**Hand-over after the visit: farmhouse for model railways**

The customer sells scenery to model railway builders and lacks a building for mountain scenes. They want a farmhouse kit in H0 scale, 1:87, that a hobbyist puts together at home and stands on a layout. It is half dwelling, half barn, on a smallholding that keeps hens. People should read rubble stone, timber boards, plaster and shingles from 300 mm away.

What they asked for:

- **Volume:** 10,000 kits a year.
- **Plot:** 150 x 100 mm, with everything that overhangs or stands beside the walls inside it.
- **Height:** 125 mm at most, under the lift-off cover of a portable layout.
- **Mass:** 130 g at most when built, because clubs carry their layouts to shows.
- **Roof:** at least 45 degrees steep, as the region has snow.
- **Finish:** the right colours with no painting.
- **Building:** ordinary hobby tools and supplies, no jig and no power tools. The house must still come out square. Joints between walls may gape 0.2 mm at most.
- **Standing:** on a flat board, no more than 0.5 mm of rock.
- **Handling:** a finger presses anywhere on the roof with 10 N. A hand grips the house across its long sides with 20 N. Anything that sticks out takes a 10 N knock. Nothing may break or stay bent.
- **Lighting:** some owners will add a lamp from under the layout board after building. The lamp and its holder are up to 14 mm across, and the wires leave downward.
- **Surroundings:** indoors, for many years, handled now and then.

The customer has no view on how it is made or by whom. Our designer is free there.

---

**What the plot and the cover allow**

At 1:87 a metre is 11.5 mm. I make the walls 130 x 80 mm, which is 11.3 x 7.0 m at full size. That leaves 10 mm of plot on every side for eaves and a hens' ramp. The lower storey is 26.5 mm high (2.3 m) and the eaves stand at 53 mm.

The brief wants at least 45 degrees of roof. A 60 degree roof on this width puts the ridge at 122 mm, and chimneys 3.7 mm taller reach 126 mm, which fouls the cover. I set the ridge at 106.5 mm, which gives 53.2 degrees and a chimney top at 110.2 mm.

**Colour without a brush**

A shell moulded in one piece would be square by nature. But it comes in one colour, and the stones, battens and windows on four upright sides would each need a sliding side in the tool. Flat panels draw straight out of a simple tool, and each can have its own colour.

So I split the house where a full-size farmhouse changes material. Grey stone end walls carry brown boarded gables. One long side is boarded down to a 5 mm stone plinth. The other has cream plaster below and boards above. Full-height gables would save two seams, but somebody would have to paint the stone.

**Corners that don't show the plastic**

With butted corners, one face shows the 2 mm edge of its neighbour, 174 mm at full size. I mitre the ends at 45 degrees instead. A knife edge would not fill or survive, so the mitre stops 0.5 mm short of the face, and a 0.5 mm tip on each long wall runs on to the corner and covers the end wall.

**A floor in place of a jig**

An open-bottomed shell leaves squareness to the builder's eye. I put a floor of 75.9 x 125.9 mm into a room of 76 x 126 mm, so its edge stops each of the four lower panels within 0.05 mm of its place. A 4 mm lug on each of them enters a 4.1 mm notch and fixes it along its length. Ledges on the walls rest on the floor and set the height. A 16 mm hole in the middle passes the lamp.

At each level seam, a lip 0.9 mm thick on the lower panel reaches 1.5 mm up behind the upper one. It holds the faces flush and gives the cement an area in shear.

**Wall thickness, between the grip and the scales**

Take the barn wall as a strip 48 mm high, held by plinth and roof, and let only 24 mm of its length carry the 20 N. The moment is 20 x 48 / 4 = 240 N mm, and 240 / (24 x 2² / 6) = 15 MPa. Impact polystyrene yields near 26 MPa. At 1.5 mm the same strip reaches 27 MPa. At 3 mm the walls, about 25,000 mm² in all, gain 26 g and take the house to about 136 g. So the walls are 2 mm thick, with a rib of 1.2 x 1.5 mm behind the top of each long wall.

**A roof that would slide off**

At 53 degrees a loose slope slides down before the cement sets. Three stops under each slope hook 1.1 mm behind the long wall's inner top edge, so it lies in place unheld. Ribs just inside the gables centre it, with 0.25 mm a side, and leave 1.5 mm of overhang at each end.

The slopes are 1.3 mm thick under shingles that add up to 0.25 mm. For a 10 N finger in mid-slope, a strip 64 mm long and 32 mm wide sees 10 x 64 / 4 / (32 x 1.3² / 6) = 18 MPa.

**Openings filled from behind**

Window frames, door and skylight enter from the back with 0.12 mm a side. A flange stops them and hides the gap. A pair of windows is one moulding, so seven pieces fill fourteen openings. Each chimney has a spigot in a hole of the right slope and stands on a flat seat among the shingles.

**Material and tools for 10,000 kits**

All opaque pieces are impact-modified polystyrene (HIPS), coloured in the melt. Hobby solvent cement welds it. Resin cast in silicone would copy the detail, but such a mould lasts for tens of casts, not thousands. Injection moulding fits this volume.

The 25 mouldings share six runners, one for each colour, so a kit takes six shots. Panels lie flat in the tool. Battens and stones have sloping sides, and openings narrow by 1 degree a side toward the face, so the core forms them.

A cut gate leaves a nib, and a nib in a seam holds it open. The gables and boarded walls are therefore gated on small tabs that hang free behind them. The floor's gate faces a 0.5 mm relief in the long wall. Stone walls, plinth and plaster wall are gated on the foot.

The panes are bought PET film, 0.2 mm thick, cut on a steel-rule die. Solvent cement doesn't weld PET, so they take a clear-drying glue. There are no other bought parts.

**Building it**

The builder cements the frames and door into the flat panels and glues the panes on. Round the floor go a stone wall, the plinth, the other stone wall and the plaster wall. The barn wall, gables and upper wall drop in from above, each against its lip. Then come the left slope with its skylight, the right slope, the chimneys and the ramp.

**Check against the brief**

- **Plot:** met. 133 mm over the roof and 86 mm from the left eave to the edge of the ramp.
- **Height:** met, 110.2 mm.
- **Mass:** met, about 110 g.
- **Roof pitch:** met, 53.2 degrees.
- **Lamp:** met for size, not yet for heat. The hole is 15.9 mm at its narrowest. But a filament lamp can soften polystyrene or set it alight. So LED ONLY is sunk 0.3 mm into the floor's underside beside the hole, and before release the instructions must say the same. The highest safe wattage has still to be found by a long test in the closed house. Before release it must stand in the instructions and beside the mark.
- **Scale:** met. The door opening, for one, is 21 mm, or 1.83 m.
- **Colours without paint:** met. How relief of 0.25 to 0.35 mm reads from 300 mm is to be tested, and the plaster is left smooth.
- **Volume:** to be tested. 60,000 shots a year take only about 330 press hours at an assumed 20 s each, but the mixed runners must first be shown to fill evenly.
- **Wall joints:** to be tested. They close as drawn, but 0.1 percent of difference in shrinkage between two colours is 0.13 mm over a long wall, more than the floor's play.
- **Building:** met for tools. Cutters, a knife, cement and glue do it all, and the floor takes the place of a jig. How square the house comes out is to be tested.
- **Surroundings:** to be tested. Years of sunlight through a window can fade polystyrene and make it brittle.
- **Rock:** to be tested. Gate nibs under the walls and ramp should stand about 0.1 mm proud.
- **Finger on the roof:** to be tested, 18 MPa by the strip above.
- **Grip:** to be tested. The upper wall has six window openings, and I estimate 20 MPa in its rib. That is below yield for a brief grip but too much for a lasting load. The glazing bars run back to the pane, which makes them 1.9 mm deep. A fingertip covers a whole window and spreads 20 N along 11.3 mm of bar, so the upright one takes 12 N: 12 x 6.8 / 8 / (0.77 x 1.9² / 6) = 22 MPa. At 1 mm deep it would see about 80 MPa. This too is for a brief grip only, and a fingertip on a window needs its own test.
- **Knocks:** to be tested. A chimney's spigot alone, taken at its low end, sees about 10 N x 10.4 mm / 12.5 mm³ = 8 MPa. A press on the very edge of the ramp's landing is worse: 10 x 1.4 / (5 x 0.83² / 6) = 24 MPa.

The model below still lacks the wattage beside the LED mark.

I accept two blemishes. The gates on the eaves and on the chimney caps sit on visible edges, and the builder must trim them neatly. The panes also need a second glue.

design.py (build123d, millimetres) builds the pieces and their assembly, and ends with product, the parts list, where each made piece names the folder of its shop programs. Its other words: bodies: what moves as one, the first standing still; joins: how the copies of a body hold; order: each copy with the way it comes from, and how far; carries: the load of its use; yearly: how many are made in a year; spec: the ratings, loads, sizes and flows of such a product.

FILE: design.py
"""H0 farmhouse: a kit of flat polystyrene mouldings, cemented together."""
from functools import cache
from itertools import pairwise
from math import atan, cos, degrees, radians, sin, tan

from build123d import *


# Shell
width, length = 80, 130
plinth, storey, eave, ridge = 5, 26.5, 53, 106.5
rise = (ridge - eave) / (width / 2)
pitch = degrees(atan(rise))
pitch_sin, pitch_cos = sin(radians(pitch)), cos(radians(pitch))
wall, floor_thick = 2, 1.6
land = 0.5  # blunt tip of each mitre; the long walls' tips cover the gables' ends
lip, lap = 0.9, 1.5  # the lip behind each level seam, and its reach to either side of it
play, long_play = 0.12, 0.25  # a side: round small inserts; between the roof's ribs and the gables
wall_top = eave + (wall - land) * rise
draft = 1
rib_width, rib_height, rib_root = 0.9, 1.5, 0.25
stiffener = 1.2  # width of the rib along a long wall's top, and of a gate tab
snug, lug = 0.05, 4  # the floor's edge stops each wall within a film of cement, and its notch takes the wall's lug
floor, notch = (width - 2 * (wall + snug), length - 2 * (wall + snug)), lug + 2 * snug
lamp_hole = 16  # for a lamp that the owner may add
# The mark beside the hole, LED ONLY: the place and outline of each letter, in widths of its stroke
mark_stroke, mark_depth, mark_at = 0.8, 0.3, 10  # the letters' feet stand this far from the hole's centre
stem, letter_l = [(0, 0), (1, 0), (1, 5), (0, 5)], [(0, 0), (3, 0), (3, 1), (1, 1), (1, 5), (0, 5)]
mark = [
    (-14.5, letter_l),
    (-10.5, [(0, 0), (3, 0), (3, 1), (1, 1), (1, 2), (2.5, 2), (2.5, 3), (1, 3), (1, 4), (3, 4), (3, 5), (0, 5)]),
    (-6.5, stem),
    (-6.5, [(0, 0), (2, 0), (3, 1), (3, 4), (2, 5), (0, 5), (0, 4), (1.6, 4), (2, 3.6), (2, 1.4), (1.6, 1), (0, 1)]),
    (-0.5, stem),
    (-0.5, [(0, 0), (3, 0), (3, 5), (0, 5), (0, 4), (2, 4), (2, 1), (0, 1)]),
    (3.5, [(0, 0), (1, 0), (1, 3), (2, 0), (3, 0), (3, 5), (2, 5), (2, 2), (1, 5), (0, 5)]),
    (7.5, letter_l),
    (11.5, [(1, 0), (2, 0), (2, 2), (3, 5), (2, 5), (1.5, 3), (1, 5), (0, 5), (1, 2)])]
gate_seat, gate_relief = 5, 0.5  # tabs and reliefs keep the gate marks off the seams: their width, and a relief's depth
gate_at = 20  # their place along the long walls

# Boarding
batten_width, batten_height, batten_flank = 1, 0.35, 30
batten_span, batten_short = 76, 0.6
lower_battens, upper_battens = 29, 31
side_battens = 47  # their number
batten_pitch = batten_span / (lower_battens - 1)
trim_width, trim_height, trim_flank = 1.2, 0.6, 25
rail_length, head_length, sill_length = 78.4, 19.6, 18.4

# Rubble: the level of each bed, and the upright joints of each course from the ground up
stone_height, stone_edge, mortar = 0.25, 0.28, 0.1
# A stone's outline, as shares of its half length and half height
stone_shape = [(1, 0), (0.99, 0.55), (0.9, 0.9), (0.55, 1), (0, 1), (-0.55, 1), (-0.9, 0.9), (-0.99, 0.55)]
stone_shape += [(-u, -v) for u, v in stone_shape]
bed_wave, joint_lean = 0.18, 0.2
beds = [0.1, 2.1, 4.9, 8, 10.9, 13.2, 15.4, 18.1, 20.7, 23, 26.2]
joints = [
    [-37, -31, -25, -20, -14, -10, -2.5, 3, 8.5, 13, 19, 25, 31, 36],
    [-33, -28, -22.5, -18, -12, -7, -0.5, 5.5, 11, 16, 22, 27.5, 33.5, 37],
    [-37, -32, -27, -21, -16, -11, -4.5, 1.5, 7.5, 13.5, 19, 24, 29.5, 35.5],
    [-33.5, -29.5, -23.5, -18.5, -12, -6.5, -1, 4.5, 11, 17.5, 22.5, 27, 31.5, 37],
    [-36.5, -32, -27.5, -21.5, -15.5, -11, -6, -1.5, 2.5, 7, 10.5, 15, 20, 25, 30, 35],
    [-34, -29.5, -25, -19, -14, -7.5, -2, 3, 7.5, 12.5, 17, 22, 27, 32.5, 37],
    [-37, -32, -27, -22, -16, -10, -5, -0.5, 3.5, 8, 13, 19, 25, 30, 35.5],
    [-34.5, -29, -23.5, -17, -13, -8, -3, 1.5, 5.5, 10, 16.5, 28.5, 34],
    [-34, -29.5, -24, -18, -14, -10.5, -5.5, -1, 3, 7.5, 13.5, 16.5, 28.5, 31.5, 36.5],
    [-34.5, -29, -22, -15.5, -10, -3.5, 3, 9.5, 14, 19, 24.5, 30.5, 36.5]]
plinth_stone = 5.4

# Windows and door: the openings, which the frames clear by the play
window, window_spacing, window_corner = (7.8, 9.2), 10.2, 0.8
twin = [(-window_spacing / 2, 0), (window_spacing / 2, 0)]
stile, bar, bar_recess, upper_light = 1.1, 0.8, 0.4, 2.3
window_recess, cellar_recess = 0.6, 0.9
gable_window_at = (0, 68.5)
cellar, cellar_at, cellar_stile, cellar_margin = (8.5, 4), (22.3, 20.9), 0.9, (1.9, 1)
flange, flange_lap = 0.9, 1.3
film, large_pane, small_pane = 0.2, (20, 11), (10, 6)
bay = 15 * batten_pitch
upper_windows_at = [(x, 41) for x in (-bay, 0, bay)]
lower_windows_at = [(x, 16) for x in (-bay + 8, bay)]
door, door_at, door_planks, door_knob = (11, 21), (0, 12.5), 5, 1.2

# Roof
roof, slope, verge = 1.3, 69, 1.5
roof_length = length + 2 * verge
ridge_seam = 1.6  # height of the mitre between the slopes
crest = (ridge_seam * pitch_sin, ridge_seam * pitch_cos)
courses, shingles = 31, 32
shingle_step, shingle_gap, shingle_flank = 0.25, 0.55, 15
stops, stop_length, stop_spacing = 3, 12, 50  # under each slope, against sliding down its pitch
eave_stop = (width / 2 - wall) * pitch_cos + (ridge - wall_top) * pitch_sin  # down the slope to the long wall's inner top edge
skylight, skylight_height, skylight_stile = (5.6, 7.5), 2.5, 0.9
skylight_at = (43, -9)  # along the ridge and down the slope

# Two chimneys on the right slope
chimneys_at, chimney_offset, chimney_top = (15, 58), 4.3, 110.2
stack, spigot, flue, cap, cap_height = 5.4, 4.4, 2.6, 6.2, 1
seat = roof - 0.1  # level of the flat seats among the shingles
seats_at = [(x, (seat * pitch_sin - chimney_offset) / pitch_cos) for x in chimneys_at]
socket = (spigot + 2 * play, spigot / pitch_cos + 2 * play)  # the hole in each seat

# Plank ramp along the right wall
ramp_width, ramp_angle, cheek, toe = 3.4, 38, 2, 0.3
plank, plank_gap, deck = 2.3, 0.4, 0.9
ramp_planks, landing = 6, 5
ramp_run = ramp_planks * plank * cos(radians(ramp_angle))
ramp_top = toe + deck + ramp_planks * plank * sin(radians(ramp_angle))
peg, peg_at = 2, (ramp_run + 1, 4.5)
hen_planks, hen_plank = 3, (1.2, 4.5)

# Walls and slopes lie as they are moulded: X along, Y up, Z outward. A wall's face is at Z = 0.


def spaced(count, step):
    return [(i - (count - 1) / 2) * step for i in range(count)]


def sunk(size, places, top, depth, angle=draft):
    """Rectangular blocks that hang from a level and narrow downward: ribs, flanges and openings."""
    with BuildPart() as body:
        with BuildSketch(Plane.XY.offset(-top)):
            with Locations(*places):
                Rectangle(*size)
        extrude(amount=depth, taper=angle)
        mirror(about=Plane.XY, mode=Mode.REPLACE)
    return body.part


def panel(span, bottom, top, covers=False):
    """A plain wall with mitred ends. One that covers has its tips run on to the corner."""
    tip = span / 2 - land
    end = [(span / 2 - wall, -wall), (tip, -land)]
    end += [(span / 2, -land), (span / 2, 0)] if covers else [(tip, 0)]
    with BuildPart() as body:
        with BuildSketch(Plane.XZ.offset(-bottom)):
            Polygon(*end, *[(-x, z) for x, z in reversed(end)], align=None)
        extrude(amount=bottom - top)
    return body.part


def footing(span, top, covers=False):
    """The lower panel of a wall. The upper one stands on its top edge, against the lip; the floor lies under two ledges and round a lug."""
    with BuildPart() as body:
        add(panel(span, 0, top, covers))
        add(sunk((span - 6 * wall, 2 * lap), [(0, top)], -wall, lip))  # lip
        add(sunk((span / 3, rib_width), [(x, floor_thick + rib_width / 2) for x in (-span / 4, span / 4)], -wall, rib_height))  # ledges
        add(sunk((lug, rib_width), [(0, floor_thick / 2)], -wall, rib_height))  # lug
        if covers:  # a relief in each long wall clears the floor's gate mark, whichever way round the floor lies
            with BuildSketch(Plane.XY.offset(-wall)):
                with Locations((gate_at, 0)):
                    Rectangle(gate_seat, 2 * floor_thick)
            extrude(amount=gate_relief, taper=draft, mode=Mode.SUBTRACT)
    return body.part


def rib_roots(body, thick=wall):
    """The edges where free-standing ribs meet the back of a plain panel."""
    back = body.faces().filter_by_position(Axis.Z, -thick - play, play - thick).sort_by(SortBy.AREA)[-1]
    return [edge for wire in back.inner_wires() for edge in wire.edges()]


def battens(runs):
    """Upright battens with a square foot and a round head, each given as (x, bottom, top)."""
    with BuildPart() as body:
        with BuildSketch():
            for x, bottom, top in runs:
                with Locations((x, top - batten_width / 2)):
                    Circle(batten_width / 2)
                    Rectangle(batten_width, top - batten_width / 2 - bottom, align=(Align.CENTER, Align.MAX))
        extrude(amount=batten_height, taper=batten_flank)
    return body.part


def window_trim(places):
    """The head and sill that a pair of windows shares."""
    reach = (window[1] + trim_width) / 2 + play
    with BuildPart() as body:
        with BuildSketch():
            for x, y in places:
                with Locations((x, y + reach)):
                    SlotOverall(head_length, trim_width)
                with Locations((x, y - reach)):
                    RectangleRounded(sill_length, trim_width, trim_width / 3)
        extrude(amount=trim_height, taper=trim_flank)
    return body.part


def openings(size, places, back=-wall):
    """Openings through a panel and its trim. They have their size at the panel's back and narrow outward, like their inserts."""
    with BuildPart() as body:
        with BuildSketch(Plane.XY.offset(back)):
            with Locations(*places):
                Rectangle(*size)
        extrude(amount=wall + 2 * trim_height, taper=draft)
    return body.part


def pairs(places):
    return [(x + dx, y) for x, y in places for dx, _ in twin]


def rubble(levels, rows, span):
    """Courses of rounded stones, with wavy beds and leaning joints."""
    def bed(k, x):
        return levels[k] + (0 < k < len(rows)) * bed_wave * (sin(0.9 * x + 2 * k) + sin(0.3 * x + k) / 2)

    def outline(k, start, end, inset, z):
        points = []
        for u, v in stone_shape:
            first, last = [x + v * joint_lean * sin(7 * x + k) for x in (start, end)]
            x = (first + last) / 2 + u * ((last - first) / 2 - inset)
            low, high = bed(k, x), bed(k + 1, x)
            points.append((x, (low + high) / 2 + v * ((high - low) / 2 - inset), z))
        return Wire(Edge.make_spline(points, periodic=True, parameters=list(range(len(points) + 1))))

    edge = span / 2 - land - joint_lean
    with BuildPart() as body:
        add([Solid.make_loft([outline(k, start, end, mortar / 2, 0), outline(k, start, end, stone_edge, stone_height)])
             for k, row in enumerate(rows) for start, end in pairwise([-edge, *row, edge])])
    return body.part


def make_stone_wall():
    with BuildPart() as part:
        add(rubble(beds, joints, width))
        smooth = [size + 2 * margin for size, margin in zip(cellar, cellar_margin)]
        add(sunk(smooth, [cellar_at], 2 * stone_height, 2 * stone_height, batten_flank), mode=Mode.SUBTRACT)
        add(footing(width, storey))
        add(sunk((gate_seat + 2 * land, 4 * lap), [(0, storey)], -wall, wall, -draft), mode=Mode.SUBTRACT)  # gap in the lip for the gable's tab
        add(openings(cellar, [cellar_at]), mode=Mode.SUBTRACT)
    return part.part


def make_gable():
    with BuildPart() as part:
        add(panel(width, storey, ridge))
        with BuildSketch():
            Polygon((-width / 2, 0), (width / 2, 0), (width / 2, eave), (0, ridge), (-width / 2, eave), align=None)
        extrude(amount=-wall, mode=Mode.INTERSECT)
        add(sunk((gate_seat, stiffener), [(0, storey + stiffener / 2)], -wall, rib_height))  # gate tab, free in the gap of the stone wall's lip
        add(battens([(x, storey + play, eave) for x in spaced(lower_battens, batten_pitch)]))
        upper = spaced(upper_battens, batten_span / (upper_battens - 1))
        add(battens([(x, eave + play, ridge - abs(x) * rise - batten_short) for x in upper]))
        with BuildSketch():  # rail at eave height
            with Locations((0, eave)):
                SlotOverall(rail_length, trim_width)
        extrude(amount=trim_height, taper=trim_flank)
        add(window_trim([gable_window_at]))
        add(openings(window, pairs([gable_window_at])), mode=Mode.SUBTRACT)
    return part.part


def boarded_wall(bottom):
    """A long wall of boards and battens, its top bevelled to the roof."""
    with BuildPart() as body:
        add(panel(length, bottom, wall_top, covers=True))
        with BuildSketch(Plane.YZ):
            Polygon((eave, 0), (wall_top, land - wall), (wall_top, 0), align=None)
        extrude(amount=length, both=True, mode=Mode.SUBTRACT)
        add(sunk((length - 6 * wall, stiffener), [(0, eave - lap)], -wall, rib_height))  # stiffening rib
        fillet(rib_roots(body), rib_root)
        add(sunk((gate_seat, stiffener), [(gate_at, wall_top - stiffener / 2)], -wall, rib_height))  # gate tab, free under the roof
        add(battens([(x, bottom + play, eave - batten_short) for x in spaced(side_battens, batten_pitch)]))
    return body.part


def make_barn_wall():
    return boarded_wall(plinth)


def make_upper_wall():
    with BuildPart() as part:
        add(boarded_wall(storey))
        add(window_trim(upper_windows_at))
        add(openings(window, pairs(upper_windows_at)), mode=Mode.SUBTRACT)
    return part.part


def make_plinth():
    count = int(length / plinth_stone) - 1
    rows = [[x + sin(x) / 2 for x in spaced(count - k, plinth_stone)] for k in (0, 1)]
    with BuildPart() as part:
        add(footing(length, plinth, covers=True))
        add(rubble([beds[0], plinth / 2, plinth - mortar], rows, length))
    return part.part


def make_plaster_wall():
    with BuildPart() as part:
        add(footing(length, storey, covers=True))
        add(window_trim(lower_windows_at))
        with BuildSketch():  # door surround, and the planks of a shut hens' door over the landing
            with Locations(door_at):
                Rectangle(door[0] + 2 * trim_width, door[1] + 2 * trim_width)
            with Locations((ramp_run + landing / 2 - length / 2, ramp_top + play)):
                with GridLocations(hen_plank[0] + mortar, 0, hen_planks, 1):
                    Rectangle(*hen_plank, align=(Align.CENTER, Align.MIN))
        extrude(amount=batten_height, taper=trim_flank)
        add(openings(window, pairs(lower_windows_at)), mode=Mode.SUBTRACT)
        add(openings(door, [door_at]), mode=Mode.SUBTRACT)
        with Locations((peg_at[0] - length / 2, peg_at[1])):
            Hole(peg / 2)
    return part.part


def make_floor():
    with BuildPart() as part:
        with BuildSketch(Plane.XY.rotated((180, 0, 0))) as outline:
            Rectangle(*floor)
            with Locations(*[edge.center() for edge in outline.edges()]):
                Rectangle(notch, notch, mode=Mode.SUBTRACT)
        extrude(amount=floor_thick, taper=draft)
        add(sunk((rib_width, length - 10 * wall), [(-width / 4, 0), (width / 4, 0)], -floor_thick, rib_height))
        fillet(rib_roots(part, floor_thick), rib_root)
        with BuildSketch(Plane.XY.offset(-floor_thick)):
            Circle(lamp_hole / 2)
        extrude(amount=floor_thick, taper=draft, mode=Mode.SUBTRACT)
        with BuildSketch():  # the mark, sunk so that the floor still lies flat, and read from below
            for x, letter in mark:
                Polygon(*[((x + u) * mark_stroke, mark_at + v * mark_stroke) for u, v in letter], align=None)
        extrude(amount=-mark_depth, mode=Mode.SUBTRACT)
    return part.part


@cache
def roof_slope():
    """A shingled slope. Its underside is at Z = 0 and meets the other's at Y = 0."""
    shoulder = (crest[0] - land * pitch_cos, crest[1] + land * pitch_sin)
    course, shingle = (slope + shoulder[0]) / courses, roof_length / shingles
    butts = [k * course - slope for k in range(courses)]
    lean = shingle_step * tan(radians(shingle_flank))
    steps = [point for y in reversed(butts) for point in ((y + lean, roof + shingle_step), (y, roof))]
    gap = sunk((shingle_gap, course + lean), [(0, course / 2 - lean)], roof + 1.1 * shingle_step, shingle_step, shingle_flank)
    with BuildPart() as body:
        with BuildSketch(Plane.YZ):
            Polygon((-slope, 0), (0, 0), crest, shoulder, *steps, align=None)
        extrude(amount=roof_length / 2, both=True)
        with Locations(*[(x, y) for k, y in enumerate(butts) for x in spaced(shingles - 1 + k % 2, shingle)]):
            add(gap, mode=Mode.SUBTRACT)
        reach, middle = length / 2 - wall - long_play - rib_width / 2, -width / 4 / pitch_cos
        add(sunk((rib_width, slope - 10 * wall), [(-reach, middle), (reach, middle)], 0, rib_height))  # ribs behind the gables
        stop_places = [(x, rib_width / 2 - eave_stop) for x in spaced(stops, stop_spacing)]
        add(sunk((stop_length, rib_width), stop_places, 0, rib_height))  # stops that hook behind the long wall's top
    return body.part


def make_left_roof():
    with BuildPart() as part:
        add(roof_slope())
        add(openings(skylight, [skylight_at], back=0), mode=Mode.SUBTRACT)
    return part.part


def make_right_roof():
    with BuildPart() as part:
        add(roof_slope())
        size = (stack + 4 * play, stack / pitch_cos + 2 * (shingle_step + play))  # chimney seats
        add(sunk(size, [(x, y + shingle_step) for x, y in seats_at], seat + land, land, shingle_flank), mode=Mode.SUBTRACT)
        add(openings(socket, seats_at, back=0), mode=Mode.SUBTRACT)
    return part.part


def frame(opening, places, height, corner):
    """An insert that enters its openings from behind. Its flange bears on the panel's back at Z = 0."""
    spread = places[-1][0] - places[0][0]
    with BuildPart() as body:
        add(sunk((opening[0] + spread + 2 * flange_lap, opening[1] + 2 * flange_lap), [(0, 0)], 0, flange))
        with BuildSketch():
            with Locations(*places):
                RectangleRounded(opening[0] - 2 * play, opening[1] - 2 * play, corner)
        extrude(amount=height, taper=draft)
        fillet(body.edges().group_by(Axis.Z)[-1], corner / 3)
    return body.part


def make_twin_window():
    height = wall - window_recess
    bars = height - bar_recess
    across, tall = [size - 2 * (play + stile) for size in window]
    with BuildPart() as part:
        add(frame(window, twin, height, window_corner))
        with BuildSketch(Plane.XY.offset(bars)):
            with Locations(*twin):
                Rectangle(across, tall)
        extrude(amount=wall, both=True, taper=-draft, mode=Mode.SUBTRACT)
        add(sunk((bar, tall + stile), twin, bars, bars + flange))  # the glazing bars stand back from the frame's face and reach the pane
        add(sunk((across + stile, bar), [(x, tall / 2 - upper_light - bar / 2) for x, _ in twin], bars, bars + flange))
    return part.part


def make_cellar_window():
    height = wall - cellar_recess
    with BuildPart() as part:
        add(frame(cellar, [(0, 0)], height, window_corner))
        with BuildSketch(Plane.XY.offset(-flange)):
            Rectangle(*[size - 2 * (play + cellar_stile) for size in cellar])
        extrude(amount=flange + height, taper=draft, mode=Mode.SUBTRACT)
    return part.part


def make_skylight():
    across, tall = [size - 2 * (play + skylight_stile) for size in skylight]
    with BuildPart() as part:
        add(frame(skylight, [(0, 0)], skylight_height, window_corner / 2))
        with BuildSketch(Plane.XY.offset(-flange)):
            Rectangle(across, tall)
            Rectangle(bar, tall, mode=Mode.SUBTRACT)
        extrude(amount=flange + skylight_height, taper=draft, mode=Mode.SUBTRACT)
    return part.part


def make_door():
    height, board = wall - cellar_recess, door[0] / door_planks
    with BuildPart() as part:
        add(frame(door, [(0, 0)], height, window_corner / 2))
        split(bisect_by=Plane.XZ.offset(door_at[1] - floor_thick - play), keep=Keep.BOTTOM)  # the flange laps the sill and clears the floor
        with BuildSketch(Plane.XZ):
            with Locations(*[(x, height) for x in spaced(door_planks - 1, board)]):
                Rectangle(plank_gap, plank_gap, rotation=45)
        extrude(amount=door[1], both=True, mode=Mode.SUBTRACT)
        with BuildSketch(Plane.XY.offset(height)):
            with Locations((2 * board, 0)):
                Circle(door_knob / 2)
        extrude(amount=trim_height, taper=shingle_flank)
    return part.part


def make_pane(size):
    with BuildPart() as part:
        with BuildSketch():
            RectangleRounded(*size, land)
        extrude(amount=film)
    return part.part


def make_large_pane():
    return make_pane(large_pane)


def make_small_pane():
    return make_pane(small_pane)


def make_chimney():
    """The cap's underside is at Z = 0; the foot is cut to the roof's pitch, and its spigot enters the hole in the seat."""
    foot = ridge + seat / pitch_cos - chimney_offset * rise - (chimney_top - cap_height)
    sole = Plane((0, 0, foot), x_dir=(pitch_cos, 0, -pitch_sin), z_dir=(pitch_sin, 0, pitch_cos))
    depth = stack * rise - foot
    flared = spigot - 2 * foot * tan(radians(draft))  # the spigot has its size at the foot
    with BuildPart() as part:
        with BuildSketch():
            Rectangle(cap, cap)
        extrude(amount=cap_height, taper=draft)
        add(sunk((stack, stack), [(0, 0)], 0, depth))
        split(bisect_by=sole)
        add(sunk((flared, flared), [(0, 0)], 0, depth))  # spigot
        split(bisect_by=sole.offset(-seat))
        with BuildSketch(sole):  # its low end is cut square to the slope, like the side of the hole
            with Locations((spigot / pitch_cos / 2, 0)):
                Rectangle(stack, stack, align=(Align.MIN, Align.CENTER))
        extrude(amount=-stack, mode=Mode.SUBTRACT)
        with BuildSketch(Plane.XY.offset(-depth)):
            Rectangle(flue, flue)
        extrude(amount=depth + cap_height, taper=draft, mode=Mode.SUBTRACT)
    return part.part


def make_ramp():
    """A plank deck on a cheek, whose back lies on the wall at Z = 0. The foot of the ramp is at X = 0."""
    end, heel = ramp_run + landing, deck * tan(radians(ramp_angle / 2))
    tread = [(end, ramp_top), (ramp_run, ramp_top), (0, toe + deck)]
    with BuildPart() as part:
        with BuildSketch():
            Polygon((0, 0), (end, 0), *tread, align=None)
        extrude(amount=cheek, taper=draft)
        with BuildSketch():
            Polygon((0, toe), (heel, toe), (ramp_run + heel, ramp_top - deck), (end, ramp_top - deck), *tread, align=None)
        extrude(amount=ramp_width, taper=draft)
        with BuildSketch():
            with Locations(Location(tread[-1], ramp_angle)):
                with Locations(*[(k * plank, 0) for k in range(1, ramp_planks)]):
                    Rectangle(plank_gap, plank_gap, rotation=45)
        extrude(amount=ramp_width, mode=Mode.SUBTRACT)
        with BuildSketch():  # locating peg
            with Locations(peg_at):
                Circle(peg / 2 - play)
        extrude(amount=land - wall, taper=draft)
    return part.part


def side(turn, span):
    return Rot(0, 0, turn) * Pos(0, -span / 2, 0) * Rot(90, 0, 0)


# The far end repeats the near end's mouldings
near, right, far, left = side(0, length), side(90, width), side(180, length), side(270, width)
left_slope, right_slope = [Rot(0, 0, turn) * Pos(0, 0, ridge) * Rot(pitch, 0, 0) for turn in (270, 90)]
twin_places = [end * Pos(*gable_window_at, -wall) for end in (near, far)]
twin_places += [right * Pos(*at, -wall) for at in upper_windows_at + lower_windows_at]
cellar_places = [end * Pos(*cellar_at, -wall) for end in (near, far)]
skylight_place = left_slope * Pos(*skylight_at)
behind = Pos(0, 0, -flange - film)

if __name__ == "__main__":
    stone_wall, gable, chimney = make_stone_wall(), make_gable(), make_chimney()
    twin_window, cellar_window = make_twin_window(), make_cellar_window()
    large, small = make_large_pane(), make_small_pane()
    assembly = Compound(children=[
        Rot(180, 0, 0) * make_floor(),  # Floor-1
        *[end * stone_wall for end in (near, far)],  # Stone wall
        *[end * gable for end in (near, far)],  # Gable
        left * make_plinth(),  # Plinth-1
        left * make_barn_wall(),  # Barn wall-1
        right * make_plaster_wall(),  # Plaster wall-1
        right * make_upper_wall(),  # Upper wall-1
        left_slope * make_left_roof(),  # Left roof-1
        right_slope * make_right_roof(),  # Right roof-1
        *[place * twin_window for place in twin_places],  # Twin window
        *[place * behind * large for place in twin_places],  # Large pane
        *[place * cellar_window for place in cellar_places],  # Cellar window
        *[place * behind * small for place in cellar_places],  # Small pane
        skylight_place * make_skylight(),  # Skylight-1
        skylight_place * behind * Rot(0, 0, 90) * small,  # Small pane-3
        right * Pos(*door_at, -wall) * make_door(),  # Door-1
        *[Pos(chimney_offset, y, chimney_top - cap_height) * chimney for y in chimneys_at],  # Chimney
        right * Pos(-length / 2, 0) * make_ramp(),  # Ramp-1
    ])

brown, grey, white, black = "#54342a plastic", "#7b7e7a plastic", "#ebe9dd plastic", "#22242b plastic"
colours = {"Floor": grey, "Stone wall": grey, "Plinth": grey, "Gable": brown, "Barn wall": brown, "Upper wall": brown,
           "Door": brown, "Ramp": brown, "Plaster wall": "#dcd5bc plastic", "Left roof": "#b0b5a8 plastic",
           "Right roof": "#b0b5a8 plastic", "Twin window": white, "Cellar window": white,
           "Skylight": black, "Chimney": black, "Large pane": "clear", "Small pane": "clear"}

above = [0, 0, 1]
# Each panel, the way it faces, and the frames and panes that are fitted to it from behind
inserts = {
    "Stone wall-1": ([0, -1, 0], [("Cellar window-1", "Small pane-1")]),
    "Stone wall-2": ([0, 1, 0], [("Cellar window-2", "Small pane-2")]),
    "Plaster wall-1": ([1, 0, 0], [(f"Twin window-{n}", f"Large pane-{n}") for n in (6, 7)] + [("Door-1", None)]),
    "Gable-1": ([0, -1, 0], [("Twin window-1", "Large pane-1")]),
    "Gable-2": ([0, 1, 0], [("Twin window-2", "Large pane-2")]),
    "Upper wall-1": ([1, 0, 0], [(f"Twin window-{n}", f"Large pane-{n}") for n in (3, 4, 5)]),
    "Left roof-1": ([-pitch_sin, 0, pitch_cos], [("Skylight-1", "Small pane-3")])}
# The cemented seams
seams = {
    "Floor-1": ["Stone wall-1", "Stone wall-2", "Plinth-1", "Plaster wall-1"],
    "Stone wall-1": ["Gable-1", "Plinth-1", "Barn wall-1", "Plaster wall-1"],
    "Stone wall-2": ["Gable-2", "Plinth-1", "Barn wall-1", "Plaster wall-1"],
    "Barn wall-1": ["Plinth-1", "Gable-1", "Gable-2", "Left roof-1"],
    "Upper wall-1": ["Plaster wall-1", "Gable-1", "Gable-2", "Right roof-1"],
    "Left roof-1": ["Gable-1", "Gable-2", "Right roof-1"],
    "Right roof-1": ["Gable-1", "Gable-2", "Chimney-1", "Chimney-2"],
    "Plaster wall-1": ["Ramp-1"]}

def fitted(name, source=None):
    """The steps that glaze a panel aside and then set it on the house, from outside unless another way is given."""
    way, sets = inserts[name]
    inside = {"from": [-v for v in way], "travel": 10}
    steps = [{"put": [name]}, {"put": [a for a, _ in sets], **inside}, {"put": [b for _, b in sets if b], **inside}]
    return [{"group": f"glazed {name}", "steps": steps}, {"put": [f"@glazed {name}"], "from": source or way, "travel": 90}]


product = {
    "name": "H0 farmhouse kit",
    "yearly": 10000,
    # The pieces of one colour are moulded together on one runner: six shots make a kit
    "pieces": {name: {"folder": name.lower().replace(" ", "_"), "material": "PET" if finish == "clear" else "HIPS", "finish": finish}
               for name, finish in colours.items()},
    "bodies": {"house": []},
    # Glue is a solvent weld between mouldings, and a clear-drying glue on the panes
    "joins": [[a, b, "glue"] for a, others in seams.items() for b in others]
    + [[name, a, "glue"] for name, (_, sets) in inserts.items() for a, _ in sets]
    + [[a, b, "glue"] for _, sets in inserts.values() for a, b in sets if b],
    "order": [
        {"put": ["Floor-1"]},
        *fitted("Stone wall-1"),
        {"put": ["Plinth-1"], "from": [-1, 0, 0], "travel": 20},
        *fitted("Stone wall-2"), *fitted("Plaster wall-1"),
        {"put": ["Barn wall-1"], "from": above, "travel": 60},
        *fitted("Gable-1", above), *fitted("Gable-2", above), *fitted("Upper wall-1", above), *fitted("Left roof-1"),
        {"put": ["Right roof-1"], "from": [pitch_sin, 0, pitch_cos], "travel": 20},
        {"put": ["Chimney-1", "Chimney-2"], "from": above, "travel": 20},
        {"put": ["Ramp-1"], "from": [1, 0, 0], "travel": 10}],
    "carries": [{"on": ["Left roof-1", "Right roof-1"], "newtons": 10}],
    "spec": {"size": [roof_length, 86, chimney_top], "grams": 110, "loads": [  # a firm grip on the long walls, and knocks
        {"on": "Barn wall-1", "newtons": 20, "way": [1, 0, 0], "at": [-width / 2, 0, storey]},
        {"on": "Upper wall-1", "newtons": 20, "way": [-1, 0, 0], "at": [width / 2, bay / 2, storey + lap]},
        {"on": "Chimney-1", "newtons": 10, "way": [0, 1, 0], "at": [chimney_offset, chimneys_at[0], chimney_top]},
        {"on": "Ramp-1", "newtons": 10, "way": [0, 0, -1]}]},
}
